**Background**

Schools and table tennis clubs want a player to be able to train alone. We will offer them a ball launcher from our catalogue: it stands on one end of the table and plays balls to the other. Pupils use it and a teacher sets it up. Our existing control box sets speed and rate; the table and catch net are separate.

**Goals**

- Play 40 mm, 2.7 g balls from a store of at least 100, at up to 70 a minute.
- Ball speed of at least 10 m/s.
- Topspin, backspin, sidespin and their mixes, eight kinds in all.
- Aim from 15° down to 25° up, set by hand and held without clamping.
- Spread balls left and right over at least 1 m, measured 2.3 m away, adjustable during play down to a single spot.
- Clear a stuck ball without tools.

**Constraints**

- Stands unfixed on the table, feet within 250 x 250 mm, and stays up at any aim on a 10° slope.
- At most 650 mm high at any setting, for school cupboards, and 7.5 kg, for one person to carry.
- Supply: 12 V adapter with a 5.5 x 2.1 mm plug, about 20 W in play. The control box has a five-pin plug for a 12 mm round panel socket.
- A 12 mm test finger must not reach the fast-turning parts. The power can be cut at the machine.
- Dry sports halls, an hour a day, 200 days a year.
- 2,000 a year. Parts and assembly should cost no more than €150.
- We make sports equipment. Our moulding and casting tools open straight, without side cores, and two people assemble with hand tools.

The designer's answer:

### What the brief loads

Three cases size the machine.

- **Tipping.** Everything above the tilt pivot comes to about 2.9 kg with a full hopper. Leaning fully back, its centre moves some 115 mm behind the pivot.
- **Holding the aim.** I allow 150 mm for handling: 2.9 × 9.81 × 0.15 = 4.3 N m, so I design for 4.5 N m.
- **Power.** 20 W must cover throwing, feeding and sweeping.

### One wheel or two

| Choice | Taken | Rejected, and why |
|---|---|---|
| Throwing | One 44 mm wheel against a sprung rubber pad | Two wheels: 2 × 13 W plus 6 W for the feed is 32 W |
| Spin | Roll the whole head about the barrel | Speed difference between two wheels: needs the second motor |
| Sweep | Linkage from the feed motor | Its own 6 W motor: 25 W in all, and more cost |
| Tilt | Hand screw | Friction clamp: 2.9 kg drops when it is loosened |
| Stability | Steel plate in the base | Wider feet: see below |

At 12,000 rpm the rim runs at π × 0.044 × 200 = 27.6 m/s. Against a fixed pad the ball can reach half of that, 13.8 m/s. Slip takes some; I expect about 12 m/s. The tyre alone stores 2.2 J and a ball at 12 m/s carries 0.2 J, so even with slip the wheel keeps most of its speed through a shot.

Tyre and pad stand 37.75 mm apart, so tyre, pad and pad spring together give way by 2.25 mm to each ball. The pad has a long ramp, to lead the ball in. The wheel sits on a brass extension pressed onto the motor shaft, and the motor's own bearings carry it. That saves a separate spindle.

The barrel's 49 mm spigot turns in the ball duct through 315°, which gives eight positions 45° apart. A pin stops it there and so protects the lead. A cone-pointed hand screw bears in a V groove and pulls the barrel's shoulder onto its seat. The groove is 1.6 mm deep and the thread's pitch 0.8 mm, so two turns release the head and any stuck ball.

The head comes away on its lead, with the tyre 44 mm inside its open rear end, where a finger reaches it. So a lever switch on the chassis bears on the back of the spin scale, at every roll. As the head leaves its seat, the switch cuts off the wheel motor and shorts its winding, which brakes the tyre.

### Keeping it on its feet

The base plate is 12.7 mm steel and weighs 2.9 kg. Leaning 30° back with a full hopper, the whole machine's centre lies about 48 mm behind the column and 140 mm up. The rear feet stand at 88 mm: atan(40/140) is about 16°.

Without the plate the centre moves to about 85 mm back and 235 mm up. With the column in the middle of the largest base allowed, its rear feet 111 mm back, that is atan(26/235) = 6°, which fails.

Four steel standoffs carry the load from the plate to the tilt bracket, so neither moulding in between is clamped.

### Tilt that holds itself

An M8 screw moves a nut by 29.5 mm, and a 52 mm link joins the nut to the post, 38 mm above the pivot. That gives 20° down to 30° up in about 24 turns. The worst lever is at 30° up, 17.4 mm: 4.5 / 0.0174 = 260 N on the screw. The thread's 3.2° lead angle is well under the friction angle, so it locks. Turning it against that load takes about 0.4 N m, half of it friction at the collar.

The link also pushes across the screw. An 8 mm rod under the screw takes this moment, so the nut does not cock. Two disc springs pinch the pivot, which removes its side play.

The body turns on the post's 12 mm spindle: 4.5 N m / 170 mm³ = 26 MPa. Its two bronze bushes, 17 mm between centres, see 265 N each, or 1.8 MPa.

### One motor feeds, stirs and sweeps

The gearmotor gives 0.3 N m at 83 rpm. A 22-tooth pinion drives 44 teeth on the stirrer shaft, and these drive a 22-tooth crank gear: one stroke for each motor turn, 83 balls a minute.

The crank only draws the fork back; a spring pushes the ball. A driven disc would put the motor's torque on a jammed ball. The spring starts the ball with 18.7 N × 11.9 mm / 43 mm, about 5 N, and eases off along the stroke. Each ball passes a light cross spring and waits, and the next one pushes it into the wheel.

The fork spring asks at most 0.22 × 15.5 / (38.5 − 15.5) = 0.15 N m of the motor. That leaves 0.30 N m at the half-speed stirrer shaft for stirring and sweeping, less the gears' losses. The stirrer has close-wound spring fingers, which bend aside at a wedged ball.

Under this shaft a 6.5 mm crank rocks a slotted lever by 20° each way. The lever's groove runs over a pin on the post, so the body must swing. A small knob moves the pin: under the lever's pivot there is no swing, and 16 mm ahead of it there are 14.8° each way.

### Pieces for 2,000 a year

At this volume simple moulds and dies pay. All must open straight, so walls are drafted and most cross holes are drilled in jigs.

| Pieces | Material | Process |
|---|---|---|
| Base plate, tilt nut, sweep slider | Mild steel S235 | Laser-cut, holes machined |
| Tilt link, fork | Steel DC01 | Laser-cut, folded |
| Post, lead screws, pins, studs, sweep crank | 11SMnPb30 | Turned, flats milled |
| Stirrer shaft | Stainless 303 | Turned, milled |
| Tilt and sweep brackets, chassis, head carrier | Aluminium A380 | Die-cast, drilled, tilt bracket also milled |
| Rocker | Zinc | Die-cast |
| Housings, cover, hopper, knobs, scale | ABS | Moulded |
| Duct halves, stirring bar | PA6-GF30 | Moulded |
| Pinion, crank gear / main gear, wheel hub | Acetal / PA6 | Moulded |
| Wheel guard | Polycarbonate | Moulded |
| Tyre, pad | Natural rubber | Pressed |
| Barrel, neck tube | Aluminium 6061-T6 | Turned from tube, barrel also milled |
| Shaft extension | Brass C360 | Turned, flat milled |
| Coil springs, pad spring | Spring steel | Coiled; laser-cut, bent |
| Stirring fingers | Stainless 304 | Coiled |
| Driver board, junction board | FR4 | Printed circuits |

Motors, bushes, guide rods, standoffs, sockets, switches and screws are bought.

### Leads that follow three movements

Power passes a latching stop button to the driver board. The board limits the wheel's winding to 2 A and the feed motor to 0.6 A; after 1 s at either limit it stops both motors. It also stops them when the wheel motor's current vanishes, as it does when the head comes out. The run switch must then be opened and closed, so a finger on the bare lever doesn't start the wheel. A four-core lead loops from the low housing to the swinging body, and a two-core lead loops on to the rolling head. A three-core lead joins the head's switch to the junction board.

### Assembly and service

Base, standoffs, housings and bracket go together first, then the board on its hatch, the tilt screw and the post. The sweep adjuster, chassis and head are built on the bench. The adjuster slides onto the post, then the chassis onto the spindle; duct, head, cover and hopper follow. Two marks time the gears. Hand tools do for screws and clips, but bushes, studs, rods, most pins and the shaft extension are press fits: they need a hand press, to be bought if you have none. The hatch comes 80 mm down with its plugs in, and the stirring bar and hopper come off by two thumb screws.

### Check against the brief

| Target | Verdict |
|---|---|
| 100 balls | To be tested: at 120 balls to 7 litres, the hopper's 9.8 litres hold some 168 near level aim, but at steep aims it leans with the barrel and a full one may spill. Shaken level at 25° up, the balls lie 266 × tan 25° / 2 = 62 mm lower on average, which costs about 3.7 litres and leaves room for 6.1 × 120 / 7 = 104. With a wall 47 mm lower it would be 56 |
| 70 a minute | To be tested; the motor's rated speed gives 83 |
| 10 m/s | To be tested; about 12 expected |
| Eight spins | To be tested: the head takes all eight positions, but the ball may lose spin by rubbing in the long barrel |
| 15° down to 25° up, held | Met: 20° down to 30° up, self-locking |
| 1 m spread, down to one spot | Linkage gives 1.2 m, set during play by a knob on the post, which doesn't swing; landing width to be tested |
| Stuck ball, no tools | Met: two turns, and the switch at the head's seat stops the wheel. The point at which it switches is to be tested, and the run-down is to be timed |
| Feet within 250 x 250 mm | Met: base 184 x 225 mm |
| 10° slope | About 16° estimated; to be tested |
| 650 mm high | Met: about 615 mm at worst, 20° down |
| 7.5 kg | 6.8 kg estimated with 120 balls, 6.9 kg with a full hopper; to be weighed |
| 12 V, about 20 W | About 20 W by rating: 19 W for the motors, about 1 W for electronics; the draw in play is to be measured |
| Plugs | Met: 5.5 x 2.1 jack, 12 mm five-pin socket |
| Test finger | Met at the barrel's mouth: the tyre is 95 mm inside, beyond the 80 mm finger. A barrel 70 mm shorter would save about 0.14 kg but leave the tyre 25 mm inside; what the length costs in speed and spin must be tested. Not shown round the guard: the largest gap is about 11 mm, so the guard's give and tolerances must be checked, and its wall extended if the finger gets in. Not shown with the head out either: if the tyre runs down too slowly, the switch must act on the lock knob instead |
| Power cut | Met: the button opens the 12 V line |
| An hour a day | To be tested: 70 × 60 × 200 = 840,000 strokes a year |
| €150 | Not costed, so the parts list must be priced before release; one throwing motor, a shared feed and sweep drive and hand tilt serve it |

Weak spots that stay open: the fork spring's hooks have little fatigue margin, so stronger hooks or wire must be worked out. The wheel motor's bearings take every shot, and both motors have brushes; their makers must tell us the life in hours. The sweep has no slip clutch, so holding the body at a narrow setting loads its pin heavily until the cut-off. That load must be worked out, and a clutch added if the pin can't bear it. No sensor notices an empty hopper.

design.py (build123d, millimetres) builds the pieces and their assembly, and ends with product, the parts list, where each made piece names the folder of its shop programs. Its other words: bodies: what moves as one, the first standing still; joins: how the copies of a body hold; joints: a tree, each at 0 in the pose drawn; loose: taken away before the rest moves; stops: copies that meet at the end of a range; loops: pins that close a linkage; couples: gears, screws, belts and cables; followers: pushed along until they touch; springs: their two ends; cables: drawn only; order: each copy with the way it comes from, and how far; show: about six seconds of the product at work; comes_out: pulls right out; along: threaded on before the wire is fixed; bends: pressed aside as the other moves; carries: the load of its use; yearly: how many are made in a year; spec: the ratings, loads, sizes and flows of such a product; drives: what moves each axis; tools: tool points with their payload. Part 1 of 3:

FILE: design.py
"""Table-top table tennis robot: hopper, fork feed, one throwing wheel, geared sweep, screw tilt.

The table, the catch net and the control box are products of their own.
"""
import functools
import math
from collections import namedtuple

from build123d import *


# ---- Base and low housing: z from the table
FOOT_D, FOOT_H, FOOT_FLOOR = 28, 12, 5
FEET = [(x, y) for x in (-59, 59) for y in (-92, 88)]
BASE_W, BASE_L, BASE_Y, BASE_R = 184, 225, -2, 7
BASE_Z, BASE_H, BASE_WALL = 7, 20, 2.3
BEVEL_W, BEVEL_H = 16, 10
PLATE_W, PLATE_L, PLATE_T, PLATE_R = 150, 214, 12.7, 10  # steel plate under the shell: it carries the column and keeps the robot upright at full tilt
STANDOFF_L, STANDOFF_FLATS, STANDOFF_HOLE, STANDOFF_STUD, STANDOFF_SOCKET = 50, 7, 8.6, 8, 11  # steel from the plate to the tilt bracket, so that no plastic is clamped
HOUSING_Z, HOUSING_H, HOUSING_WALL, HOUSING_STEP, HOUSING_LEDGE = BASE_Z + BASE_H, STANDOFF_L - BASE_WALL, 2.5, 14, 3
DRUM_R, DRUM_Y, NOSE_W, NOSE_Y = 47, 3, 68, -73
PANEL_Y, PANEL_Z, PANEL_X = 42, 29, 10.5  # flat for the sockets at the back
LEAD_D, LEAD_ANGLE, LEAD_Z, GROMMET_D = 3.8, 40, 6.5, 6.5
BUTTON_AT = (26, 22)
PILLARS = [(x, y) for x in (-15.5, 15.5) for y in (-62, 0)]  # the standoffs
BRACKET_PEGS, BRACKET_PEG_D = [(0, -55), (0, 2)], 4
BOARD_W, BOARD_L, BOARD_T, BOARD_Y, BOARD_LIFT = 56, 44, 1.6, -31, 8.5
BAY_W, BAY_L, HATCH_W, HATCH_L, HATCH_T = 60, 48, 84, 58, 2.5  # the board comes out downward on its hatch
HATCH_SCREWS = [(x, BOARD_Y) for x in (-36, 36)]
BOARD_HOLES = [(x, y) for x in (-24, 24) for y in (-18, 18)]
XH_PITCH, PLUG_H, HEADER_Y = 2.5, 9.8, 17.5  # JST XH headers along the board's rear edge
HEADERS = {"power": (-15.5, 2), "control": (-2.75, 5), "motors": (12.5, 4)}  # middle and ways

# ---- Tilt: z from the table
POSE_TILT, TILT_DOWN, TILT_UP = 3, 20, 30
BRACKET_Z, BRACKET_FOOT, BRACKET_H, BRACKET_W, BRACKET_FRONT, BRACKET_BACK = HOUSING_Z + HOUSING_H, 3.5, 33, 22, -70, 10
TILT_SCREW_Z, PIVOT_Z, EAR_R, EAR_HEEL, EAR_SHOULDER = 101, 117, 7.5, 15, 12  # a rib with a shoulder backs each ear
TILT_PITCH = 1.25  # M8
TONGUE, POST_D, POST_ARM, LINK_L = 12.7, 19.05, 38, 52
LINK_T, LINK_BEND, LINK_GAP, LINK_END, LINK_WEB, LINK_WEB_END = 1.52, 1.2, 13.4, 5.5, 7.5, 13
PIN_D, PIN_GRIP = 5, 17
PIVOT_D, PIVOT_L, EAR_GAP, EAR_DEPTH = 6, 25, TONGUE + 0.06, 10.5  # ISO 7379 shoulder screw; the ears are milled to the tongue
NUT_AHEAD, NUT_BELOW, NUT_ABOVE, NUT_ROUND = 14, 20, 7, 6
TILT_ROD_D, TILT_ROD_L, TILT_ROD_Z = 8, 60, 88  # the rod takes the link's moment off the screw
TILT_KNOB_D, TILT_KNOB_Y, TILT_KNOB_H, TILT_KNOB_HUB, TILT_KNOB_RIBS, TILT_CAP_D = 63, -71, 22, 6, 36, 45
KNOB_RECESS, KNOB_WALL = 3, 2.4

# ---- Body: z from the chassis' underside (the deck), on the post's axis
DECK, FLOOR, RIM_H = 115, 3, 11  # the deck lies this far above the pivot
BODY_W, BODY_FRONT, BODY_SIDE, BODY_BACK, BODY_R = 132, -30.5, 81, 120, 7
BODY_H, TOWER_H, TOWER_W, TOWER_BACK, COVER_WALL = 88, 104, 93, 47, 2.2
COVER_SCREW_Z, COVER_SCREW_YS, COVER_SCREW_X = 6, (8, 68), 37
HUB_LOW, HUB_TOP, COLLAR_D, SPINDLE_D = -12, 14, 34, 12
AXIS_Z, DROP_Y = 46, 15  # the barrel's axis, and the line down which the balls fall
STIR_Y, STIR_D, STIR_LOW, STIR_TOP = 59, 5.9, -8.5, 184
MODULE, PINION_TEETH, PINION_H, GEAR_TEETH, BACKLASH = 1, 22, 11.3, 44, 0.15
GEAR_Z, GEAR_CENTRES, CRANK_BEARING = 8, MODULE * (PINION_TEETH + GEAR_TEETH) / 2, 194
MOTOR_Y, MOTOR_SCREW_X, MOTOR_WIRE_AT = STIR_Y + GEAR_CENTRES, 14, (14, STIR_Y + GEAR_CENTRES + 14)
CAN_D, CAN_H, CAN_STEP, CAN_EAR_X = 45.5, 99, 54, 29
THRUST_Z, GEAR_PIN_Z, CRANK_PIN_Z = 7, 20, -5
FORK_AT, FORK_Z, FORK_GAP, FORK_T, FORK_BEND, FORK_WEB, FORK_HUB = (-48, 16), 24.5, 22, 1.52, 1.5, 8.5, 7
FORK_THROW, FORK_PIN_D, FORK_TAIL, FORK_TAIL_L, FORK_NOSE, FORK_BLADE_R, FORK_LUG, FORK_LUG_R = 15.5, 8, 33, 56, -32, 58, -36, 17
ANCHOR_AT, STUD_SEAT, STUD_D = (-53, -22), 12, 6
ROCKER_Y, ROCKER_TOP, ROCKER_H, ROCKER_WALL, ROCKER_STUD, ROCKER_PLAY, SWEEP_THROW, SWEEP_PIN_D = 40, -9.2, 8.3, 3.4, 7, 0.4, 6.5, 4  # sweep linkage
WIDTH_TRAVEL, WIDTH_X, WIDTH_Z, WIDTH_PITCH = 16, 24, -45, 1
RODS, ROD_D, ROD_L = [(0, -34), (WIDTH_X, -54.5)], 5, 35  # x and z of two guide rods, one right under the slider's pin
TRAY_TOP, TRAY_LOW, TRAY_FRONT, TRAY_BACK, TRAY_XS, TRAY_WALL, TRAY_LIP = -28, -62, -14, 49, (-9, 33.5), 2.8, 1.5
TRAY_COLLAR, TRAY_COLLAR_LOW, TRAY_SCREW_ZS = 26.5, -56, (-35, -49)
CRADLE_W = 8.8  # the positioning spring lies in it, in line with the screw
SLIDER_T, SLIDER_LOW, SLIDER_TOP, SLIDER_LAND, SLIDER_PIN_SEAT = 9.53, -59, -19, 4.7, 7.5
WIDTH_KNOB_D, WIDTH_KNOB_Y, WIDTH_KNOB_H, WIDTH_KNOB_LOBES, WIDTH_CAP_D = 50, -15, 17, 10, 34
JUNCTION_AT, JUNCTION_Z, JUNCTION_W, JUNCTION_L, JUNCTION_HOLES = (44, 62), 7, 22, 40, [(0, -16), (0, 16)]
JUNCTION_HEADERS = {"head": (-7, 2), "trunk": (0, 4), "feed": (7, 3)}  # middle and ways: no plug fits another's header
HEAD_LEAD_AT, TRUNK_AT, PLUG_HOLE_D = (46, 4), (51, 24), 13  # the holes pass the leads' plugs

# ---- Ball duct: z from the barrel's axis
DUCT_R, DUCT_WALL, DUCT_FLANGE, SEAT_R, SEAT_WALL, SEAT_FRONT, SEAT_BACK = 21.25, 2.5, 3, 24.6, 3.5, -31, -16.7
DUCT_SCREWS = [(-30, -4.5), (30, -4.5), (30, 27)]
DUCT_PEGS = [(-27, -11), (28, 9)]
LOCK_Y, LOCK_NUT_X, LOCK_L, LOCK_TIP = -21, -28.5, 45, 1.25  # roll lock: an M5 stud with a cone point
ROLL, STOP_R, STOP_D, STOP_L, STOP_IN = (-135, 180), 36.5, 3, 12, 2  # all eight spins; a pin in the chassis stops the scale, which saves the lead
JAM_Y, JAM_Z, JAM_X = -13.9, 17, 26  # retaining spring
JAM_AHEAD, JAM_BEHIND = 3.6, 1.6  # its slot: the ball drags it forward, and it stays clear of the barrel's rear edge
BALL_D, BALL_Y = 40, -28  # ITTF ball, just past the retaining spring
TUBE_D, TUBE_BORE, LEDGE_R, TUBE_SEAT, SOCKET_TOP, TUBE_SCREW_Z = 47.625, 41.5, 21.7, 24.5, 54, 44

# ---- Hopper: z from the deck
NECK_Z, NECK_R, NECK_SEAT, NECK_SCREW_Z = 112, 26.1, 134, 125
HOPPER_W, HOPPER_L, HOPPER_Y, HOPPER_TOP, HOPPER_FULLNESS, HOPPER_WALL = 246, 266, 30, 352, 5, 2.4  # high enough to keep 100 balls in at 25 degrees up
HOPPER_FLOOR, HOPPER_FLARE, HOPPER_BILGE = (150, 168), 17, 56
LIP_H, LIP_WALL = 19, 2
BAR_Z, BAR_HUB_D, BAR_BELOW, BAR_FLOOR, BAR_REACH, BAR_FLATS = 178, 11, 5, 2, 13, 4.7  # stirring bar, low enough to strike the balls that arch over the neck
FINGER_COIL, FINGER_L = (8, 1.4), 45  # close-wound fingers, which give way to a wedged ball

# ---- Head: z from the barrel's axis
BARREL_D, BARREL_BORE, SPIGOT_D, SPIGOT_END, SHOULDER, MOUTH = 52, 42, 49, 17.2, -SEAT_FRONT, 172  # lengths ahead of the post; the mouth keeps an 80 mm finger off the tyre
ENTRY_R, ENTRY_L = 21.6, 7  # the bore starts wider than the duct, so that the ball meets no step
VEE_START, VEE_DEPTH, VEE_FLOOR = 19, 1.6, 1.5  # the lock's cone bears on this groove's rear flank and draws the shoulder square onto the seat
WHEEL_X, WHEEL_Y, WHEEL_D, TYRE_W, HUB_D = -41.5, -69, 44, 11, 32
WINDOW_X, WINDOW_L, FLAT_X = -14, 36, 25
PAD_Y, PAD_L, PAD_W, PAD_FACE, PAD_RAMP = -65, 18, 10, 18.25, 8  # rubber pad, 37.75 from the tyre: it presses the ball with 14 N, clear of the bore
LEAF_T, LEAF_W, LEAF_ROOT, LEAF_HEEL, LEAF_KINK, LEAF_TIP, LEAF_SET, LEAF_BEND = 0.76, 12, -47, 9, -9.5, -12, 6, 3.1
SCALE_D, SCALE_T, SCALE_Y, SCALE_POCKET = 82, 5.5, -31.2, 2.5
CARRIER_Z, CARRIER_T, CARRIER_SCREW_YS, CUP_Z, CUP_FLOOR = 28, 3, (-48, -84), 16.5, 2.5
CAP_D, CAP_H, CAP_EAR, CAP_EAR_T, CAP_TURN, CAP_LEAD_Z, CAP_LEAD_ANGLE = 50, 35, 28.5, 3, -45, 26, 25
GUARD_W, GUARD_L, GUARD_R, GUARD_LOW, GUARD_WALL = 60, 58, 13, -10.5, 2
APRON_X, APRON_GAP = -22.6, 0.4  # where the guard's floor turns down to close the barrel's window
GUARD_EARS = [(-GUARD_W / 2 - 2, 12), (-11, -GUARD_L / 2 - 2)]
SPIN_SCREW_Y, SPIN_SHAFT_Z, HUB_LOW_Z, HUB_TOP_Z = 8, 8.6, -0.4, 7.5

DRAFT, CUT = 1, Mode.SUBTRACT  # upright walls lean so that they leave the mould
COARSE = {2: 0.4, 2.5: 0.45, 3: 0.5, 4: 0.7, 5: 0.8, 6: 1, 8: 1.25}


def polar(radius, angle, centre=(0, 0)):
    return centre[0] + radius * math.cos(math.radians(angle)), centre[1] + radius * math.sin(math.radians(angle))


def lean(height, draft=DRAFT):
    """How far a drafted wall leans in over that height."""
    return height * math.tan(math.radians(draft))


def nut_reach(tilt):
    """How far the tilt nut stands ahead of the pivot."""
    a = math.radians(tilt)
    return math.sqrt(LINK_L**2 - (POST_ARM * math.cos(a)) ** 2) - POST_ARM * math.sin(a)


# ---- Places that follow from the sizes
NUT_Y = -nut_reach(POSE_TILT)
CHANNEL = (-nut_reach(-TILT_DOWN) - NUT_AHEAD, -nut_reach(TILT_UP) + TONGUE / 2)
LINK_SLOPE = math.degrees(math.asin(POST_ARM * math.cos(math.radians(POSE_TILT)) / LINK_L))
CRANK_AT = polar(GEAR_CENTRES, CRANK_BEARING, (0, STIR_Y))
CRANK_TURN = 3 * CRANK_BEARING - 180 - 13.5 * 360 / PINION_TEETH  # teeth in mesh, fork drawn back
CRANK_PIN_AT = polar(FORK_THROW, CRANK_TURN, CRANK_AT)
FORK_TURN = math.degrees(math.atan2(CRANK_PIN_AT[1] - FORK_AT[1], CRANK_PIN_AT[0] - FORK_AT[0])) - FORK_TAIL
FORK_SWING = 2 * math.degrees(math.asin(FORK_THROW / math.dist(FORK_AT, CRANK_AT)))
LUG_AT = polar(FORK_LUG_R, FORK_TURN + FORK_LUG, FORK_AT)
SLIDER_Y = ROCKER_Y - WIDTH_TRAVEL
SLIDER_FRONT = SLIDER_Y - SLIDER_T / 2
TRAY_IN = (TRAY_FRONT + 4, ROCKER_Y + SLIDER_T / 2)
FORK_SPRING_L, JAM_SPRING_L, WIDTH_SPRING_L = math.dist(LUG_AT, ANCHOR_AT), 2 * JAM_X, SLIDER_FRONT - TRAY_IN[0]
BALL_Z = (BALL_D - BARREL_BORE) / 2
LOCK_X = LOCK_Y + VEE_START + SPIGOT_D / 2 + LOCK_TIP / 2  # the cone's tip, from the barrel's axis
STOP_Z, STOP_TIP = AXIS_Z - STOP_R, SCALE_Y - STOP_IN
SWITCH_AT, SWITCH_SEAT, SWITCH_T = (18.1, SCALE_Y + 8.15), 11.5, 6.4  # its lever bears on the rim of the spin scale's back
SWITCH_SCREWS = [(SWITCH_AT[0] + x, SWITCH_AT[1]) for x in (-4.75, 4.75)]


# ---- Features
def prism(sketch, z0, z1, draft=0):
    """A sketch raised or sunk from z0 to z1; draft narrows it toward z1."""
    face, way = sketch.faces()[0], (0, 0, abs(z1 - z0))
    solid = Solid.extrude_taper(face, way, draft) if draft else Solid.extrude(face, way)
    return (solid if z1 > z0 else solid.mirror(Plane.XY)).translate((0, 0, z0))


def block(x0, x1, y0, y1, z0, z1, r=0, draft=0):
    """A pad or pocket with its sizes at z0 and corners of radius r."""
    with BuildSketch() as plan:
        with Locations(((x0 + x1) / 2, (y0 + y1) / 2)):
            RectangleRounded(x1 - x0, y1 - y0, r) if r else Rectangle(x1 - x0, y1 - y0)
    return prism(plan.sketch, z0, z1, draft)


def boss(at, d, z0, z1, draft=0):
    """A round boss or cored hole, d across at z0."""
    seat, h = Plane((*at, z0), z_dir=(0, 0, 1 if z1 > z0 else -1)), abs(z1 - z0)
    return Solid.make_cone(d / 2, d / 2 - lean(h, draft), h, seat) if draft else Solid.make_cylinder(d / 2, h, seat)


def turned(profile, at=(0, 0), rounds=()):
    """A half section of (radius, z) points revolved about z; rounds: (point's number, radius)."""
    with BuildSketch() as half:
        Polygon(*profile, align=None)
        for k, r in rounds:
            fillet(half.vertices().sort_by_distance((*profile[k], 0))[0], r)
    return Solid.revolve(Plane.XZ * half.sketch.faces()[0], 360, Axis.Z).translate((*at, 0))


Hole = namedtuple("Hole", "at along d depth kind lead", defaults=("drill", 0))  # kind: drill, ream, tap, blind (tapped) or seat (reamed blind)


def ledge(seat):
    """How deep a seat is reamed, so that its pin's chamfer stops on what the reamer leaves."""
    return seat.depth - seat.d / 10 + 0.1


def drill(holes):
    """Cuts machined holes from the piece being built; lead is the chamfer at the mouth."""
    tools = []
    for h in holes:
        r = h.d / 2
        mouth = [(0, -0.4), (r + h.lead, -0.4), (r + h.lead, 0), (r, h.lead)] if h.lead else [(0, -0.4), (r, -0.4)]
        end = [(r, h.depth), (0, h.depth)]
        if h.kind == "blind":
            core, deep = (h.d - COARSE[h.d]) / 2, h.depth + 3 * COARSE[h.d]
            end = [(r, h.depth), (core, h.depth), (core, deep), (0, deep + 0.6 * core)]
        if h.kind == "seat":
            core, deep = r - 0.1, ledge(h) + 0.5
            end = [(r, ledge(h)), (core, ledge(h)), (core, deep), (0, deep + 0.6 * core)]
        tools.append(Plane(h.at, z_dir=h.along).location * turned(mouth + end))
    add(tools, mode=CUT)


def roots(part, z, side=1):
    """The inside corners where walls and bosses rise from (1) or hang under (-1) the floor at z."""
    level = [e for f in part.faces().filter_by(Plane.XY) if abs(f.center().Z - z) < 0.001 for e in f.edges()]
    return [e for e in level if any(part.is_inside(e @ 0.5 + (e % 0.5).cross(Vector(0, 0, k)) + Vector(0, 0, side * 0.3)) for k in (-0.1, 0.1))]


def gear_outline(teeth):
    """Involute teeth at 20 degrees, the first on +x."""
    pitch, angle = MODULE * teeth / 2, math.radians(20)
    base, root, tip = pitch * math.cos(angle), pitch - 1.25 * MODULE, pitch + MODULE
    involute = lambda a: math.tan(a) - a
    half = lambda r: math.degrees((math.pi * MODULE / 2 - BACKLASH) / 2 / pitch + involute(angle) - involute(math.acos(min(base / r, 1))))
    start, edges = max(base, root), []
    for k in range(teeth):
        mid = 360 * k / teeth
        for side in (-1, 1):
            edges.append(Edge.make_three_point_arc(*[polar(r, mid + side * half(r)) for r in (start, (start + tip) / 2, tip)]))
            if start > root:
                edges.append(Edge.make_line(polar(root, mid + side * half(start)), polar(start, mid + side * half(start))))
        edges.append(Edge.make_line(polar(tip, mid - half(tip)), polar(tip, mid + half(tip))))
        edges.append(Edge.make_line(polar(root, mid + half(start)), polar(root, mid + 360 / teeth - half(start))))
    face = Face(Wire.combine(edges)[0])
    return face if face.normal_at().Z > 0 else -face


def flatted(d, flat, z0, z1, draft=0):
    """A round with one flat on +x, sized at z0: the bore for a D shaft."""
    with BuildSketch() as section:
        Circle(d / 2)
        split(bisect_by=Plane.YZ.offset(flat), keep=Keep.BOTTOM)
    return prism(section.sketch, z0, z1, draft)


def clip_groove(d, groove, z, width):
    return [(d / 2, z), (groove / 2, z), (groove / 2, z + width), (d / 2, z + width)]


UP, DOWN, LEFT, RIGHT, AHEAD, BACK = (0, 0, 1), (0, 0, -1), (-1, 0, 0), (1, 0, 0), (0, -1, 0), (0, 1, 0)


# ---- Base
def base_body(inset, z0):
    x, y = BASE_W / 2 - inset, BASE_L / 2 - inset
    slope = math.atan2(BEVEL_H, BEVEL_W)
    with BuildPart() as body:
        add(block(-x, x, BASE_Y - y, BASE_Y + y, z0, BASE_H - inset, BASE_R - inset, 1.5))
        for side in (-1, 1):
            normal = Vector(side * math.sin(slope), 0, math.cos(slope))
            split(bisect_by=Plane(Vector(side * (BASE_W / 2 - BEVEL_W), 0, BASE_H) - normal * inset, z_dir=normal), keep=Keep.BOTTOM)
        fillet(body.edges().filter_by(lambda e: e.bounding_box().min.Z > BASE_H - BEVEL_H - 1 - inset and abs(e.tangent_at(0.5).Z) < 0.9), 1.5 - inset / 4)
    return body.part


def keyhole(inset, panel=False):
    """The low housing's plan: a drum with a box in front."""
    with BuildSketch() as plan:
        with Locations((0, DRUM_Y)):
            with Locations(Rot(0, 0, -90)):
                Circle(DRUM_R - inset)
        with Locations((0, NOSE_Y + inset)):
            Rectangle(NOSE_W - 2 * inset, -NOSE_Y, align=(Align.CENTER, Align.MIN))
        if panel:
            with Locations((0, PANEL_Y - inset)):
                Rectangle(2 * DRUM_R, DRUM_R, align=(Align.CENTER, Align.MIN), mode=CUT)
            fillet(plan.vertices().group_by(Axis.Y)[-1], 10 - inset)
        fillet(plan.vertices().group_by(Axis.Y)[1], 5 + inset)
        fillet(plan.vertices().group_by(Axis.Y)[0], 5 - inset)
    return plan.sketch


def board_bay():
    with BuildSketch() as bay:
        with Locations((0, BOARD_Y)):
            RectangleRounded(BAY_W, BAY_L, 3)
    return bay.sketch


def make_base_shell():
    with BuildPart() as shell:
        add(base_body(0, 0))
        add(base_body(BASE_WALL, -1), mode=CUT)
        for side in (-1, 1):  # ribs that centre the plate
            for y in (-70, BASE_Y, 66):
                x0, x1 = sorted((side * (PLATE_W / 2 + 0.4), side * (BASE_W / 2 + 2)))
                add(block(x0, x1, y - 0.8, y + 0.8, BASE_H, 5, draft=0.5) & base_body(1, 0))
        pilot = HOUSING_WALL - HOUSING_LEDGE + 0.2  # rib inside the low housing's foot
        add(prism(keyhole(pilot), BASE_H, BASE_H + 1.5).cut(prism(keyhole(pilot + 1.5), BASE_H - 1, BASE_H + 2)))
        add(prism(board_bay(), BASE_H - 3, BASE_H + 1), mode=CUT)
        add([boss(at, STANDOFF_HOLE, BASE_H - 3, BASE_H + 1) for at in PILLARS], mode=CUT)
    return shell.part


PLATE_HOLES = [Hole((*at, PLATE_T), DOWN, 4, PLATE_T, "tap", 0.3) for at in FEET + PILLARS + HATCH_SCREWS]


def plate_outline():
    with BuildSketch() as plan:
        with Locations((0, BASE_Y)):
            RectangleRounded(PLATE_W, PLATE_L, PLATE_R)
    return plan.sketch - board_bay()


def make_base_plate():
    with BuildPart() as plate:
        extrude(plate_outline(), PLATE_T)
        drill(PLATE_HOLES)
    return plate.part


PANEL_FACE = PANEL_Y - lean(PANEL_Z - HOUSING_STEP)
PANEL_WAY = (0, math.cos(math.radians(DRAFT)), math.sin(math.radians(DRAFT)))
PANEL_XS = dict(jack=-PANEL_X, control=PANEL_X)
LEAD_WAY = (*polar(PANEL_WAY[1], LEAD_ANGLE), PANEL_WAY[2])
LEAD_AT = (*polar(DRUM_R + HOUSING_LEDGE - lean(LEAD_Z), LEAD_ANGLE, (0, DRUM_Y)), LEAD_Z)
HOUSING_HOLES = [Hole((x, PANEL_FACE, PANEL_Z), tuple(-v for v in PANEL_WAY), d, HOUSING_WALL + 0.5) for x, d in zip(PANEL_XS.values(), (8.2, 12.2))]
HOUSING_HOLES += [Hole(LEAD_AT, tuple(-v for v in LEAD_WAY), GROMMET_D, HOUSING_WALL + 0.5)]


def housing_body(inset, z0):
    with BuildPart() as body:
        add(prism(keyhole(inset - HOUSING_LEDGE), z0, HOUSING_STEP - inset, DRAFT))
        if not inset:
            fillet(body.edges().group_by(Axis.Z)[-1], 1.8)
        add(prism(keyhole(inset, panel=True), HOUSING_STEP - inset, HOUSING_H - inset, DRAFT))
        fillet(body.edges().group_by(Axis.Z)[-1], 3.5 - inset)
    return body.part


def housing_moulding():
    with BuildPart() as housing:
        add(housing_body(0, 0))
        add(housing_body(HOUSING_WALL, -0.5), mode=CUT)
        add([boss(at, STANDOFF_HOLE, HOUSING_H - HOUSING_WALL - 1, HOUSING_H + 1) for at in PILLARS], mode=CUT)
        add([boss(at, BRACKET_PEG_D, HOUSING_H, HOUSING_H + 2.5, 5) for at in BRACKET_PEGS])
        add(boss(BUTTON_AT, 7.2, HOUSING_H - HOUSING_WALL - 1, HOUSING_H + 1), mode=CUT)
    return housing.part


def make_low_housing():
    with BuildPart() as housing:
        add(housing_moulding())
        drill(HOUSING_HOLES)
    return housing.part


def make_board_hatch():
    """z from the base plate's underside."""
    with BuildPart() as hatch:
        add(block(-HATCH_W / 2, HATCH_W / 2, BOARD_Y - HATCH_L / 2, BOARD_Y + HATCH_L / 2, 0, -HATCH_T, 5, DRAFT))
        add([boss((x, BOARD_Y + y), 6.4, 0, BOARD_LIFT, DRAFT) for x, y in BOARD_HOLES])
        fillet(roots(hatch.part, 0), 0.6)
        add([boss((x, BOARD_Y + y), 2.35, BOARD_LIFT, -0.5, 0.6) for x, y in BOARD_HOLES], mode=CUT)
        add([boss(at, 4.5, -HATCH_T, 0) for at in HATCH_SCREWS], mode=CUT)
    return hatch.part


def bare_board(width, length, holes):
    with BuildPart() as board:
        with BuildSketch():
            RectangleRounded(width, length, 2)
            with Locations(*holes):
                Circle(1.6, mode=CUT)
        extrude(amount=BOARD_T)
    return board.part


def make_driver_board():
    return bare_board(BOARD_W, BOARD_L, BOARD_HOLES)


def make_junction_board():
    return bare_board(JUNCTION_W, JUNCTION_L, JUNCTION_HOLES)


# ---- Tilt
SCREW_H, PIVOT_H, ROD_H = TILT_SCREW_Z - BRACKET_Z, PIVOT_Z - BRACKET_Z, TILT_ROD_Z - BRACKET_Z
BRACKET_FACE, WALL_BACK = BRACKET_FRONT + 0.3 + lean(SCREW_H), -10.2  # the two faces that hold the screw endwise
TILT_ROD_Y = BRACKET_FRONT + 0.3 + lean(ROD_H)


def ear_face(below):
    """Half the bracket's width, so far below the pivot."""
    return BRACKET_W / 2 + 0.7 - lean(PIVOT_H - below)


BRACKET_HOLES = [
    Hole((0, BRACKET_FACE, SCREW_H), BACK, 8.1, CHANNEL[0] - BRACKET_FRONT + 1, lead=0.4),
    Hole((0, CHANNEL[1] - 1, SCREW_H), BACK, 6.1, WALL_BACK - CHANNEL[1] + 1.5),
    Hole((0, TILT_ROD_Y, ROD_H), BACK, TILT_ROD_D + 0.03, CHANNEL[0] - BRACKET_FRONT + 1, "ream", 0.4),
    Hole((0, CHANNEL[1], ROD_H), BACK, TILT_ROD_D - 0.03, TILT_ROD_Y + TILT_ROD_L - CHANNEL[1], "seat"),
    Hole((-ear_face(0), 0, PIVOT_H), RIGHT, PIVOT_D, 2 * ear_face(EAR_R), "ream", 0.3),
]


def bracket_casting():
    x, gap, nut_low = BRACKET_W / 2, TONGUE / 2 + 0.2, SCREW_H - NUT_BELOW + 1
    with BuildPart() as ears:
        with BuildSketch(Plane.YZ):
            with Locations((0, PIVOT_H)):
                Circle(EAR_R)
            Polygon((-14, 0), (EAR_HEEL, 0), (EAR_SHOULDER, SCREW_H - 1), (EAR_R + 0.5, SCREW_H + 1.5), (EAR_R, PIVOT_H), (-EAR_R, PIVOT_H), (-14, BRACKET_H - 6), align=None)
        extrude(amount=BRACKET_W, both=True)
    with BuildPart() as bracket:
        add(block(-20.5, 20.5, BRACKET_FRONT, BRACKET_BACK, 0, BRACKET_FOOT, 5, 2))
        add(block(-x - 0.7, x + 0.7, BRACKET_FRONT + 0.3, -8, 0, BRACKET_H, 3, DRAFT))
        add(block(-x - 0.7, x + 0.7, -30, 20, 0, PIVOT_H + 10, draft=DRAFT) & ears.part)
        rise = lean(60 - nut_low, 1.3)
        add(block(-gap - rise, gap + rise, CHANNEL[0] - rise, CHANNEL[1] + rise, 60, BRACKET_FOOT, draft=1.3) & block(-20, 20, -80, 0, 0, BRACKET_H + 3), mode=CUT)
        cast = EAR_GAP / 2 - 0.2 + lean(60 - PIVOT_H - EAR_R, 1.3)  # stock for the mill between the ears
        add(block(-cast, cast, WALL_BACK - lean(60 - SCREW_H + 4.5, 1.3), 30, 60, BRACKET_FOOT, draft=1.3), mode=CUT)
        add(block(-cast, cast, -20, 0, 60, BRACKET_H, draft=1.3), mode=CUT)
        add(block(-gap, gap, WALL_BACK - 2, WALL_BACK + 4.2, BRACKET_FOOT, ROD_H + 6.5, draft=1.3))  # backs the rod's seat
        fillet([e for e in roots(bracket.part, BRACKET_FOOT) if abs(e.center().X) < gap and e.center().Y > CHANNEL[0] - 1], 1)
        add([boss(at, 4.8, BRACKET_FOOT + 0.5, -0.5, 2) for at in PILLARS], mode=CUT)
        add([boss(at, BRACKET_PEG_D + 0.5, BRACKET_FOOT + 0.5, -0.5, 2) for at in BRACKET_PEGS], mode=CUT)
    return bracket.part


def make_tilt_bracket():
    with BuildPart() as bracket:
        add(bracket_casting())
        add(block(-EAR_GAP / 2, EAR_GAP / 2, CHANNEL[1] - 1, 30, PIVOT_H - EAR_DEPTH, 60), mode=CUT)
        drill(BRACKET_HOLES)
    return bracket.part


# Lead screws, z from the knob's end: a collar bears on the front wall, a washer on the journal's end on the rear one
Screw = namedtuple("Screw", "bar flat size journal small collar thread shoulder end")  # flat: its depth; small: the screws in both ends
TILT_END = TILT_KNOB_Y - TILT_KNOB_H + KNOB_RECESS + KNOB_WALL
WIDTH_END = WIDTH_KNOB_Y - WIDTH_KNOB_H + KNOB_RECESS + KNOB_WALL
TILT_SCREW = Screw(12.7, 2, 8, 6, 4, *(y - TILT_END for y in (BRACKET_FACE - 0.15, CHANNEL[0] - 1, CHANNEL[1] - 0.3, WALL_BACK + 0.1)))
WIDTH_SCREW = Screw(9.525, 1.8, 6, 5, 3, *(y - WIDTH_END for y in (TRAY_FRONT + 0.1, SLIDER_FRONT - 3, TRAY_IN[1] - 0.3, TRAY_BACK + 0.1)))
SHAFT_PLAY, END_THREAD, COLLAR_LAND = 0.04, 9, 1


def lead_screw(s):
    r, m, j = s.bar / 2, (s.size - SHAFT_PLAY) / 2, (s.journal - SHAFT_PLAY) / 2
    with BuildPart() as shaft:
        add(turned([(0, 0), (r - 0.5, 0), (r, 0.5), (r, s.collar), (m, s.collar), (m, s.shoulder - m + j + 0.2), (j + 0.2, s.shoulder), (j, s.shoulder), (j, s.end - 0.2), (j - 0.2, s.end), (0, s.end)]))
        add(block(r - s.flat, s.bar, -s.bar, s.bar, -1, s.collar - COLLAR_LAND), mode=CUT)
        drill([Hole((0, 0, 0), UP, s.small, END_THREAD, "blind"), Hole((0, 0, s.end), DOWN, s.small, END_THREAD, "blind")])
    return shaft.part


def make_tilt_screw():
    return lead_screw(TILT_SCREW)


NUT_RISE = PIVOT_Z - TILT_SCREW_Z
NUT_L = NUT_AHEAD + TONGUE / 2
NUT_HOLES = [
    Hole((0, -NUT_AHEAD, 0), BACK, 8, NUT_L, "tap", 0.3),
    Hole((0, -NUT_AHEAD, TILT_ROD_Z - TILT_SCREW_Z), BACK, TILT_ROD_D + 0.07, NUT_L, "ream", 0.3),
    Hole((-TONGUE / 2, 0, NUT_RISE), RIGHT, PIN_D, TONGUE, "ream", 0.3),
]


def nut_outline():
    """An L, seen from the side: the foot runs on screw and rod, the upright carries the link's pin."""
    y, top = TONGUE / 2, NUT_RISE + NUT_ROUND
    with BuildSketch() as side:
        Polygon((-NUT_AHEAD, -NUT_BELOW), (y, -NUT_BELOW), (y, top), (-y, top), (-y, NUT_ABOVE), (-NUT_AHEAD, NUT_ABOVE), align=None)
        fillet(side.vertices().filter_by(lambda v: v.Y < NUT_RISE), 1)
        fillet(side.vertices().group_by(Axis.Y)[-1], NUT_ROUND)
    return side.sketch


def make_tilt_nut():
    with BuildPart() as nut:
        extrude(Plane.YZ * nut_outline(), TONGUE / 2, both=True)
        drill(NUT_HOLES)
    return nut.part


LINK_HOLES = [Hole((x, 0, LINK_GAP / 2 + LINK_T), DOWN, PIN_D, LINK_GAP + 2 * LINK_T, "ream") for x in (0, LINK_L)]


def link_cheek():
    """Along x from the lower pin; the web lies toward +y."""
    with BuildSketch() as cheek:
        with Locations((LINK_L / 2, 0)):
            SlotCenterToCenter(LINK_L, 2 * LINK_END)
        Rectangle(LINK_L - LINK_WEB_END, LINK_WEB - LINK_BEND, align=Align.MIN)
    return cheek.sketch


def channel(gap, t, r):
    """The section of a U between its two legs: it opens toward -x, and the bends start at x = 0."""
    with BuildSketch() as bends:
        RectangleRounded(2 * (r + t) + 0.001, gap + 2 * t, r + t)
        RectangleRounded(2 * r + 0.001, gap, r, mode=CUT)
        split(bisect_by=Plane.YZ)
    return bends.sketch


def make_tilt_link():
    with BuildPart() as link:
        for side in (-1, 1):
            add(prism(link_cheek(), side * LINK_GAP / 2, side * (LINK_GAP / 2 + LINK_T)))
        extrude(Plane((0, LINK_WEB - LINK_BEND, 0), x_dir=BACK, z_dir=RIGHT) * channel(LINK_GAP, LINK_T, LINK_BEND), LINK_L - LINK_WEB_END)
        drill(LINK_HOLES)
    return link.part


LINK_PIN_D, LINK_PIN_L = PIN_D - 0.04, PIN_GRIP + 2.3
LINK_PIN = [(0, -1.5), (3.97, -1.5), (3.97, 0), (LINK_PIN_D / 2, 0), *clip_groove(LINK_PIN_D, 4, PIN_GRIP, 0.8), (LINK_PIN_D / 2, LINK_PIN_L - 0.4), (LINK_PIN_D / 2 - 0.4, LINK_PIN_L), (0, LINK_PIN_L)]


def make_link_pin():
    with BuildPart() as pin:
        add(turned(LINK_PIN))
    return pin.part


POST_LOW, POST_FLAT, POST_SHOULDER, POST_CLIP, POST_TOP = -8, POST_ARM + 9, DECK + HUB_LOW - 2.5, DECK + HUB_TOP + 2, DECK + HUB_TOP + 5.3
JOURNAL_R = SPINDLE_D / 2 - 0.02
POST_HOLES = [Hole((-TONGUE / 2, 0, z), RIGHT, d, TONGUE, "ream", 0.3) for z, d in ((0, PIVOT_D), (POST_ARM, PIN_D))]
POST_HOLES += [Hole((-POST_D / 2, 0, DECK + z), RIGHT, 4, 9, "blind") for z in TRAY_SCREW_ZS]


def make_post():
    r = POST_D / 2
    with BuildPart() as post:
        add(turned([(0, POST_LOW), (r - 1, POST_LOW), (r, POST_LOW + 1), (r, POST_SHOULDER - 0.5), (r - 0.5, POST_SHOULDER), (JOURNAL_R, POST_SHOULDER),
                    *clip_groove(2 * JOURNAL_R, 9, POST_CLIP, 1.15), (JOURNAL_R, POST_TOP - 0.8), (JOURNAL_R - 0.8, POST_TOP), (0, POST_TOP)]))
        add([block(x, x + r, -POST_D, POST_D, POST_LOW - 1, POST_FLAT) for x in (TONGUE / 2, -TONGUE / 2 - r)], mode=CUT)
        drill(POST_HOLES)
    return post.part


def knob_hub(s, cap_d, height):
    """Hub, D bore and the recess for the cap, in the knob being built; the screw's end seats on the bore's floor."""
    floor = height - KNOB_RECESS - KNOB_WALL
    add(boss((0, 0), s.bar + 5.6, floor + 0.5, 0, DRAFT))
    add(boss((0, 0), cap_d + 0.85, height + 0.5, height - KNOB_RECESS, 2), mode=CUT)
    add(flatted(s.bar + 0.46, s.bar / 2 - s.flat + 0.23, 0, floor, 0.6), mode=CUT)
    add(boss((0, 0), s.small + 0.5, floor - 1, height), mode=CUT)


def make_tilt_knob():
    r, h, low, w = TILT_KNOB_D / 2, TILT_KNOB_H, TILT_KNOB_HUB, KNOB_WALL
    floor, inner = h - KNOB_RECESS - w, TILT_CAP_D / 2 + w
    with BuildPart() as knob:
        add(turned([(0, floor), (inner - 0.1, floor), (inner + 0.1, h - w), (r - w - 0.6, h - w), (r - w - 0.3, low), (r, low), (r - 0.3, h), (0, h)], rounds=[(6, 3), (3, 1)]))
        add([boss(polar(r + 0.85, 360 * (k + 0.5) / TILT_KNOB_RIBS), 2.8, h, low - 1, DRAFT) for k in range(TILT_KNOB_RIBS)], mode=CUT)
        knob_hub(TILT_SCREW, TILT_CAP_D, h)
    return knob.part


def knob_cap(d, screw):
    """A dished disc with a raised eye for the screw."""
    r, eye = d / 2, screw + 2
    with BuildPart() as cap:
        add(turned([(screw / 2 + 0.25, 0), (r, 0), (r - 0.1, 2.8), (r - 2, 2.8), (r - 4.5, 1.7), (eye + 1, 1.7), (eye, 2.6), (screw / 2 + 0.25, 2.6)]))
    return cap.part


def make_tilt_knob_cap():
    return knob_cap(TILT_CAP_D, 4)


# ---- Sweep adjuster, on the post
BOX_FRONT, ROD_Y = SLIDER_FRONT - 3.5, TRAY_BACK - ROD_L
TRAY_HOLES = [
    Hole((0, 0, TRAY_TOP), DOWN, 19.1, TRAY_TOP - TRAY_COLLAR_LOW, "ream"),
    Hole((WIDTH_X, TRAY_FRONT + 0.2, WIDTH_Z), BACK, 6.1, 5, lead=0.4),
    Hole((WIDTH_X, TRAY_BACK, WIDTH_Z), AHEAD, 5.1, 5),
    *[Hole((x, TRAY_BACK - lean(TRAY_TOP - z, 0.8), z), AHEAD, ROD_D + 0.03, 5, "ream", 0.3) for x, z in RODS],
    *[Hole((x, SLIDER_FRONT, z), AHEAD, ROD_D - 0.03, SLIDER_FRONT - ROD_Y, "seat") for x, z in RODS],
    *[Hole((-TRAY_COLLAR / 2, 0, z), RIGHT, 4.5, 5) for z in TRAY_SCREW_ZS],
]


def tray_rooms(grow=0):
    """The box for the slider, whose end walls are its stops, and the cradle for the spring."""
    x0, x1, rise = TRAY_XS[0] + TRAY_WALL - grow, TRAY_XS[1] - TRAY_WALL + grow, lean(TRAY_TOP - SLIDER_LOW, 1.5) + grow
    box = block(x0, x1, SLIDER_FRONT - rise, TRAY_IN[1] + rise, TRAY_TOP + grow, TRAY_LOW + 2.5 - grow, 1.15, 1.5)
    rise = lean(TRAY_TOP - WIDTH_Z + CRADLE_W / 2, 1.5) + grow
    x = CRADLE_W / 2 + rise
    cradle = block(WIDTH_X - x, WIDTH_X + x, TRAY_IN[0] - rise, SLIDER_Y, TRAY_TOP + grow, WIDTH_Z - CRADLE_W / 2 - grow, draft=1.5)
    return [room.fillet(r, room.edges().group_by(Axis.Z)[0]) for room, r in ((box, 0.4), (cradle, 1))]


def tray_casting():
    leg = CRADLE_W / 2 + TRAY_WALL + 0.4
    with BuildPart() as tray:
        add(block(*TRAY_XS, BOX_FRONT, TRAY_BACK, TRAY_TOP, TRAY_LOW, 3, 0.8))
        add(block(TRAY_XS[0] - TRAY_LIP, TRAY_XS[1] + TRAY_LIP, SLIDER_Y, TRAY_BACK + TRAY_LIP, TRAY_TOP, TRAY_TOP - 2.5, 3, DRAFT))
        add(block(WIDTH_X - leg, WIDTH_X + leg, TRAY_FRONT, SLIDER_Y, TRAY_TOP, WIDTH_Z - leg, 2, 0.8))
        add(boss((0, 0), TRAY_COLLAR, TRAY_TOP, TRAY_COLLAR_LOW, 0.8))
        add(block(-2.8, 2.8, 10.5, BOX_FRONT + 2, TRAY_TOP, TRAY_COLLAR_LOW, draft=1.5))
        add([block(x - 5, x + 5, ROD_Y - 3.5, BOX_FRONT + 2, TRAY_TOP, z - 4.6, 1.5, DRAFT) for x, z in RODS])
        for room in tray_rooms():
            add(room, mode=CUT)
        add(boss((0, 0), 18.6, TRAY_TOP + 0.1, TRAY_COLLAR_LOW - 0.1, 1.2), mode=CUT)
    return tray.part


def make_sweep_bracket():
    with BuildPart() as tray:
        add(tray_casting())
        drill(TRAY_HOLES)
    return tray.part


def make_sweep_screw():
    return lead_screw(WIDTH_SCREW)


SLIDER_HOLES = [
    Hole((WIDTH_X, WIDTH_Z, SLIDER_T), DOWN, 6, SLIDER_T, "tap", 0.3),
    *[Hole((*at, SLIDER_T), DOWN, ROD_D + play, SLIDER_T, "ream", 0.3) for at, play in zip(RODS, (0.07, 0.1))],
    Hole((0, SLIDER_TOP, SLIDER_T / 2), AHEAD, SWEEP_PIN_D - 0.03, SLIDER_PIN_SEAT, "seat", 0.3),
]


def slider_outline():
    x, z, half = SLIDER_LAND, RODS[0][1], 5.3
    with BuildSketch() as plan:
        Polygon((-x, z - x), (WIDTH_X - half, SLIDER_LOW), (WIDTH_X + half, SLIDER_LOW), (WIDTH_X + half, WIDTH_Z + half), (x, z + x), (x, SLIDER_TOP), (-x, SLIDER_TOP), align=None)
        fillet(plan.vertices(), 1.5)
    return plan.sketch


def make_sweep_slider():
    with BuildPart() as slider:
        extrude(slider_outline(), SLIDER_T)
        drill(SLIDER_HOLES)
    return slider.part


def make_sweep_knob():
    r, h, w = WIDTH_KNOB_D / 2, WIDTH_KNOB_H, KNOB_WALL
    floor = h - KNOB_RECESS - w
    with BuildPart() as knob:
        add(turned([(0, floor), (r - 5.6, floor), (r - 4.2, 1), (r, 1), (r - 0.3, 8), (r - 2.6, h), (0, h)], rounds=[(5, 2.5), (1, 1)]))
        add([boss(polar(r + 5.2, 360 * (k + 0.5) / WIDTH_KNOB_LOBES), 15, h, 0, 2) for k in range(WIDTH_KNOB_LOBES)], mode=CUT)
        knob_hub(WIDTH_SCREW, WIDTH_CAP_D, h)
    return knob.part


def make_sweep_knob_cap():
    return knob_cap(WIDTH_CAP_D, 3)


# ---- Chassis and feed
def body_plan(inset):
    with BuildSketch() as plan:
        with BuildLine():
            Polyline((-BODY_W / 2, BODY_SIDE), (-BODY_W / 2, BODY_FRONT), (BODY_W / 2, BODY_FRONT), (BODY_W / 2, BODY_SIDE))
            ThreePointArc((BODY_W / 2, BODY_SIDE), (0, BODY_BACK), (-BODY_W / 2, BODY_SIDE))
        make_face()
        fillet(plan.vertices(), BODY_R)
        if inset:
            offset(amount=-inset)
    return plan.sketch


def wall_hole(x, y, way, d, depth, kind="drill", inset=0):
    """A hole square to the cover's drafted wall; way points inward."""
    along = Vector(way) * math.cos(math.radians(DRAFT)) - Vector(UP) * math.sin(math.radians(DRAFT))
    return Hole(tuple(Vector(x, y, COVER_SCREW_Z) + Vector(way) * lean(COVER_SCREW_Z) + along * inset), tuple(along), d, depth, kind)


COVER_SCREWS = [(side * BODY_W / 2, y, (-side, 0, 0)) for side in (1, -1) for y in COVER_SCREW_YS] + [(COVER_SCREW_X, BODY_FRONT, BACK)]
TERMINAL_SCREWS = [(JUNCTION_AT[0] + x, JUNCTION_AT[1] + y) for x, y in JUNCTION_HOLES]
CAN_SCREWS = [(side * CAN_EAR_X, MOTOR_Y) for side in (-1, 1)]
POST_TOP_Z, BUSH_SEAT = AXIS_Z - DUCT_FLANGE, THRUST_Z - 2
ANCHOR_SEAT, ANCHOR_CORE = 21.3, 10  # the boss rises to just under the fork spring, so that its pin sits two diameters deep
RIM_INSET = COVER_WALL + 0.25
STOP_FACE = BODY_FRONT + RIM_INSET + lean(STOP_Z)
CHASSIS_HOLES = [
    Hole((0, 0, HUB_TOP), DOWN, 14.97, HUB_TOP - HUB_LOW, "ream", 0.4),
    Hole((0, STIR_Y, BUSH_SEAT), DOWN, 9.97, BUSH_SEAT + 1, "ream", 0.4),
    Hole((0, ROCKER_Y, FLOOR), DOWN, ROCKER_STUD + 0.2, FLOOR - ROCKER_TOP, "ream"),
    Hole((*CRANK_AT, THRUST_Z - 1), DOWN, STUD_D, THRUST_Z + 4, "ream", 0.4),
    Hole((*FORK_AT, STUD_SEAT), DOWN, STUD_D, STUD_SEAT, "ream", 0.4),
    Hole((*ANCHOR_AT, ANCHOR_SEAT), DOWN, 3, ANCHOR_SEAT - ANCHOR_CORE + 1),
    Hole((*MOTOR_WIRE_AT, FLOOR), DOWN, 4.6, FLOOR),
    Hole((0, STOP_FACE, STOP_Z), BACK, STOP_D - 0.03, STOP_TIP + STOP_L - STOP_FACE, "seat", 0.3),
    *[Hole((*at, POST_TOP_Z), DOWN, 4, 14, "tap", 0.3) for at in DUCT_SCREWS],
    *[Hole((*at, JUNCTION_Z), DOWN, 3, JUNCTION_Z, "tap") for at in TERMINAL_SCREWS + CAN_SCREWS],
    *[wall_hole(x, y, way, 3, 5.5, "tap", COVER_WALL) for x, y, way in COVER_SCREWS],
    *[Hole((*at, SWITCH_SEAT), DOWN, 2, 5, "blind") for at in SWITCH_SCREWS],
]


def chassis_casting():
    fit, land = RIM_INSET, prism(body_plan(COVER_WALL + 0.03), 0, RIM_H, DRAFT)
    with BuildPart() as chassis:
        add(prism(body_plan(fit), 0, RIM_H, DRAFT))
        add(prism(body_plan(fit + 2.6), RIM_H, FLOOR, 3), mode=CUT)
        fillet(roots(chassis.part, FLOOR), 1)
        for x, y, way in COVER_SCREWS:  # the cover bears only on these pads
            add(boss((x + way[0] * 4.6, y + way[1] * 4.6), 6.6, 0, RIM_H, 2) & land)
        add(block(-22, 22, BODY_FRONT, BODY_FRONT + 4, 0, FLOOR) & land)  # where the gate breaks off
        add(block(-3.8, 3.8, BODY_FRONT, STOP_TIP + STOP_L + 3, 0, STOP_Z + 4, 1.5, 2) & prism(body_plan(fit), 0, STOP_Z + 5, DRAFT))
        add(boss((0, 0), 22.5, 0, HUB_TOP, 1.5))
        add(boss((0, 0), COLLAR_D, 0, HUB_LOW, 1.5))
        add(turned([(10.8, HUB_LOW - 1), (14.5, HUB_LOW - 1), (13.9, 0), (11.4, 0)]), mode=CUT)
        add([boss((0, STIR_Y), 16.5, 0, BUSH_SEAT, 2), boss((0, STIR_Y), 16.5, 0, -1, 2), boss((0, ROCKER_Y), 13, 0, ROCKER_TOP + 0.1, 2)])
        add([boss(CRANK_AT, 13, 0, THRUST_Z - 1, 2), boss(CRANK_AT, 13, 0, -5, 2), boss(FORK_AT, 13, 0, STUD_SEAT, 2), boss(ANCHOR_AT, 9.5, 0, ANCHOR_SEAT, 2)])
        add([boss(at, 8.4, 0, JUNCTION_Z, 2) for at in TERMINAL_SCREWS + CAN_SCREWS])
        for at in DUCT_SCREWS:
            add(boss(at, 12, 0, POST_TOP_Z, 1.8))
            add([boss(at, 7, -0.1, 30, 2.5), boss(at, 3.1, POST_TOP_Z + 0.1, POST_TOP_Z - 8, 2)], mode=CUT)
        fillet([e for e in roots(chassis.part, FLOOR) if e.is_closed], 0.8)
        add([block(x - 3, x + 3, y - 4, y + 3, 0, SWITCH_SEAT, 1, 2) for x, y in SWITCH_SCREWS])  # the head switch's seats
        add(boss(ANCHOR_AT, 4.6, -0.1, ANCHOR_CORE, 3), mode=CUT)
        cored = [((0, 0), 14.4, HUB_TOP, HUB_LOW), ((0, STIR_Y), 9.4, BUSH_SEAT, -1), ((0, ROCKER_Y), 6.6, FLOOR, ROCKER_TOP), (CRANK_AT, 5.4, THRUST_Z - 1, -5), (FORK_AT, 5.4, STUD_SEAT, 0)]
        cored += [((0, MOTOR_Y), 12.4, FLOOR, 0), (HEAD_LEAD_AT, PLUG_HOLE_D + 0.2, FLOOR, 0), (TRUNK_AT, PLUG_HOLE_D + 0.2, FLOOR, 0)]
        cored += [((side * MOTOR_SCREW_X, MOTOR_Y), 3.6, FLOOR, 0) for side in (-1, 1)]  # the gearmotor's face: 12 mm pilot, M3 at 28
        add([boss(at, d, z0 + 0.1, z1 - 0.1, 2) for at, d, z0, z1 in cored], mode=CUT)
    return chassis.part


def make_chassis():
    with BuildPart() as chassis:
        add(chassis_casting())
        drill(CHASSIS_HOLES)
    return chassis.part


def stud_profile(seat, collar, journal):
    """A pivot that is pressed into the chassis: z from its collar's underside."""
    tail, r, top = (STUD_D + 0.03) / 2, (STUD_D - SHAFT_PLAY) / 2, collar + journal
    return [(0, -seat), (tail - 0.4, -seat), (tail, 0.8 - seat), (tail, 0), (4.76, 0), (4.76, collar), (r, collar), *clip_groove(2 * r, 5, top, 0.8), (r, top + 1.9), (r - 0.4, top + 2.3), (0, top + 2.3)]


CRANK_WEB = (GEAR_Z + 8, GEAR_Z + 10.5)
GEAR_STUD = stud_profile(10, GEAR_Z - THRUST_Z + 1, CRANK_WEB[1] - GEAR_Z + 0.25)
FORK_STUD = stud_profile(10, FORK_Z - STUD_SEAT, FORK_GAP + 2 * FORK_T + 0.5)


def make_gear_stud():
    with BuildPart() as stud:
        add(turned(GEAR_STUD))
    return stud.part


def make_fork_stud():
    with BuildPart() as stud:
        add(turned(FORK_STUD))
    return stud.part

def ring_pocket(r0, r1, z0, z1):
    """Cores a wheel out between hub and rim, from z0 inward to z1."""
    d = lean(abs(z1 - z0), 1.5)
    add(turned([(r0, z0), (r1, z0), (r1 - d, z1), (r0 + d, z1)], rounds=[(2, 0.6), (3, 0.6)]), mode=CUT)


def make_pinion():
    with BuildPart() as pinion:
        extrude(gear_outline(PINION_TEETH), 7.5)
        add(boss((0, 0), 10.6, 7, PINION_H, DRAFT))
        ring_pocket(5.4, 7.8, 7.6, 2.5)
        add([flatted(6.05, 2.53, -1, 7.5), flatted(6.15, 2.58, PINION_H, 7.5, 0.7)], mode=CUT)  # for the gearmotor's 6 mm D shaft
    return pinion.part


MAIN_GEAR_H = 17
MAIN_GEAR_HOLES = [Hole((-6.2, 0, GEAR_PIN_Z - THRUST_Z), RIGHT, 2, 12.4), Hole((0, 0, 0), UP, 6, MAIN_GEAR_H, "ream")]


def main_gear_moulding():
    low = GEAR_Z + 0.5 - THRUST_Z
    with BuildPart() as gear:
        add(prism(gear_outline(GEAR_TEETH), low, low + 6.5))
        ring_pocket(5, 18.4, low + 6.6, low + 2.5)
        add([boss((0, 0), 12, low, MAIN_GEAR_H, DRAFT), boss((0, 0), 12, low, 0, DRAFT)])
        add(boss((0, 0), 5.7, 0, MAIN_GEAR_H, DRAFT), mode=CUT)
        add(boss(polar(16, CRANK_BEARING), 2, low + 2.5, low + 3.3, 10))  # timing mark
    return gear.part


def make_main_gear():
    with BuildPart() as gear:
        add(main_gear_moulding())
        drill(MAIN_GEAR_HOLES)
    return gear.part


def make_crank_gear():
    low, top = (z - GEAR_Z for z in CRANK_WEB)
    with BuildPart() as gear:
        extrude(gear_outline(PINION_TEETH), low)
        with BuildSketch(Plane.XY.offset(top)):
            Circle(13)
            with Locations((FORK_THROW / 2, 0)):
                SlotCenterToCenter(FORK_THROW, FORK_PIN_D + 3)
        extrude(amount=low - top, taper=2)
        add(boss((FORK_THROW, 0), FORK_PIN_D + 0.1, top, top + 10, 0.6))
        add(boss((FORK_THROW, 0), 3.6, top + 10.1, top, DRAFT), mode=CUT)
        add(boss(polar(11, CRANK_BEARING - 180 - CRANK_TURN), 2, top, top + 0.8, 10))  # timing mark, set to face the main gear's
        ring_pocket(5.4, 7.8, -0.1, low)
        add(boss((0, 0), STUD_D + 0.35, 0, top, 0.6), mode=CUT)
    return gear.part


def fork_leg(blade):
    """The upper leg is the blade that pushes the ball; the lower is the tail that the crank draws back, with the spring's lug."""
    with BuildSketch() as leg:
        Circle(FORK_HUB)
        Rectangle(FORK_WEB - FORK_BEND, 2 * FORK_HUB, align=(Align.MAX, Align.CENTER))
        if blade:
            with BuildLine():
                Polyline(polar(FORK_BLADE_R, FORK_NOSE), (0, 0), (0, FORK_HUB), polar(FORK_BLADE_R, 0))
                RadiusArc(polar(FORK_BLADE_R, 0), polar(FORK_BLADE_R, FORK_NOSE), FORK_BLADE_R)
            make_face()
            fillet(leg.vertices().filter_by(lambda v: v.X > FORK_BLADE_R / 2), 3)
        else:
            face, heel = FORK_PIN_D / 2, 14
            with Locations(Rot(0, 0, FORK_TAIL)):
                Polygon((0, 0), (heel, 0), (heel + face, face), (FORK_TAIL_L, face), (FORK_TAIL_L, face + 5), (8, face + 8), (0, FORK_HUB - 1), align=None)
            root, eye = Vector(polar(FORK_HUB + 2.5, 20)), Vector(polar(FORK_LUG_R, FORK_LUG))  # the lug leans away from the spring's coils
            SlotCenterPoint((root + eye) / 2, eye, 5.6)
            Polygon((0, 0), (root + eye) / 2, polar(heel, FORK_TAIL), align=None)
            fillet(leg.vertices().filter_by(lambda v: v.X > FORK_TAIL_L / 2), 1.5)
            with Locations(polar(FORK_LUG_R, FORK_LUG)):
                Circle(1.25, mode=CUT)
        Circle(STUD_D / 2 + 0.1, mode=CUT)
    return leg.sketch


def make_fork():
    with BuildPart() as fork:
        add(prism(fork_leg(False), 0, FORK_T))
        add(prism(fork_leg(True), FORK_T + FORK_GAP, 2 * FORK_T + FORK_GAP))
        extrude(Plane((FORK_BEND - FORK_WEB, -FORK_HUB, FORK_T + FORK_GAP / 2), x_dir=LEFT, z_dir=BACK) * channel(FORK_GAP, FORK_T, FORK_BEND), 2 * FORK_HUB)
    return fork.part


STIR_HOLES = [Hole((-STIR_D / 2, 0, z), RIGHT, 2, STIR_D) for z in (CRANK_PIN_Z, GEAR_PIN_Z)]
STIR_THREAD, STIR_SHOULDER = 6, BAR_Z - BAR_BELOW - 0.5


def make_stirrer_shaft():
    r = STIR_D / 2
    with BuildPart() as shaft:
        add(turned([(0, STIR_LOW), (r - 0.5, STIR_LOW), (r, STIR_LOW + 0.5), (r, STIR_TOP - 0.5), (r - 0.5, STIR_TOP), (0, STIR_TOP)]))
        add([block(x, x + r, -STIR_D, STIR_D, STIR_SHOULDER, STIR_TOP + 1) for x in (BAR_FLATS / 2, -BAR_FLATS / 2 - r)], mode=CUT)
        drill([Hole((0, 0, STIR_TOP), DOWN, 3, STIR_THREAD, "blind"), *STIR_HOLES])
    return shaft.part


CRANK_D, CRANK_H = 19.05, 6.9
CRANK_HOLES = [Hole((0, SWEEP_THROW, 0), UP, SWEEP_PIN_D - 0.03, CRANK_H, "ream"), Hole((-CRANK_D / 2, 0, CRANK_PIN_Z - STIR_LOW), RIGHT, 2, CRANK_D)]


def make_sweep_crank():
    r = CRANK_D / 2
    with BuildPart() as crank:
        add(turned([(3, 0), (r, 0), (r, CRANK_H - 0.3), (r - 0.3, CRANK_H), (3.3, CRANK_H), (3, CRANK_H - 0.3)]))
        drill(CRANK_HOLES)
    return crank.part


def make_rocker():
    """A channel, open below for the post's pin, forked at the back for the crank's; z from its top face."""
    groove, front, back, top = SWEEP_PIN_D / 2 + 0.08, -22, STIR_Y - ROCKER_Y + SWEEP_THROW + 1.5, FLOOR + ROCKER_PLAY - ROCKER_TOP
    mouth = groove + lean(ROCKER_H - 2.4, 1.2)
    with BuildPart() as rocker:
        add(block(-6.5, 6.5, front, back, 0, -2.4, 2, 2))
        add(block(-mouth - ROCKER_WALL, mouth + ROCKER_WALL, front + 0.5, back - 0.5, -2.4, -ROCKER_H, draft=DRAFT))
        add(block(-mouth, mouth, front - 1, back + 1, -ROCKER_H, -2.4, draft=1.2), mode=CUT)
        add(block(-groove, groove, 9, back + 5, -2.4, 1, 2, 1.2), mode=CUT)
        add(boss((0, 0), ROCKER_STUD + 0.1, 0, top, 0.7))
        add(boss((0, 0), 3, top, 2, 1.2), mode=CUT)
    return rocker.part
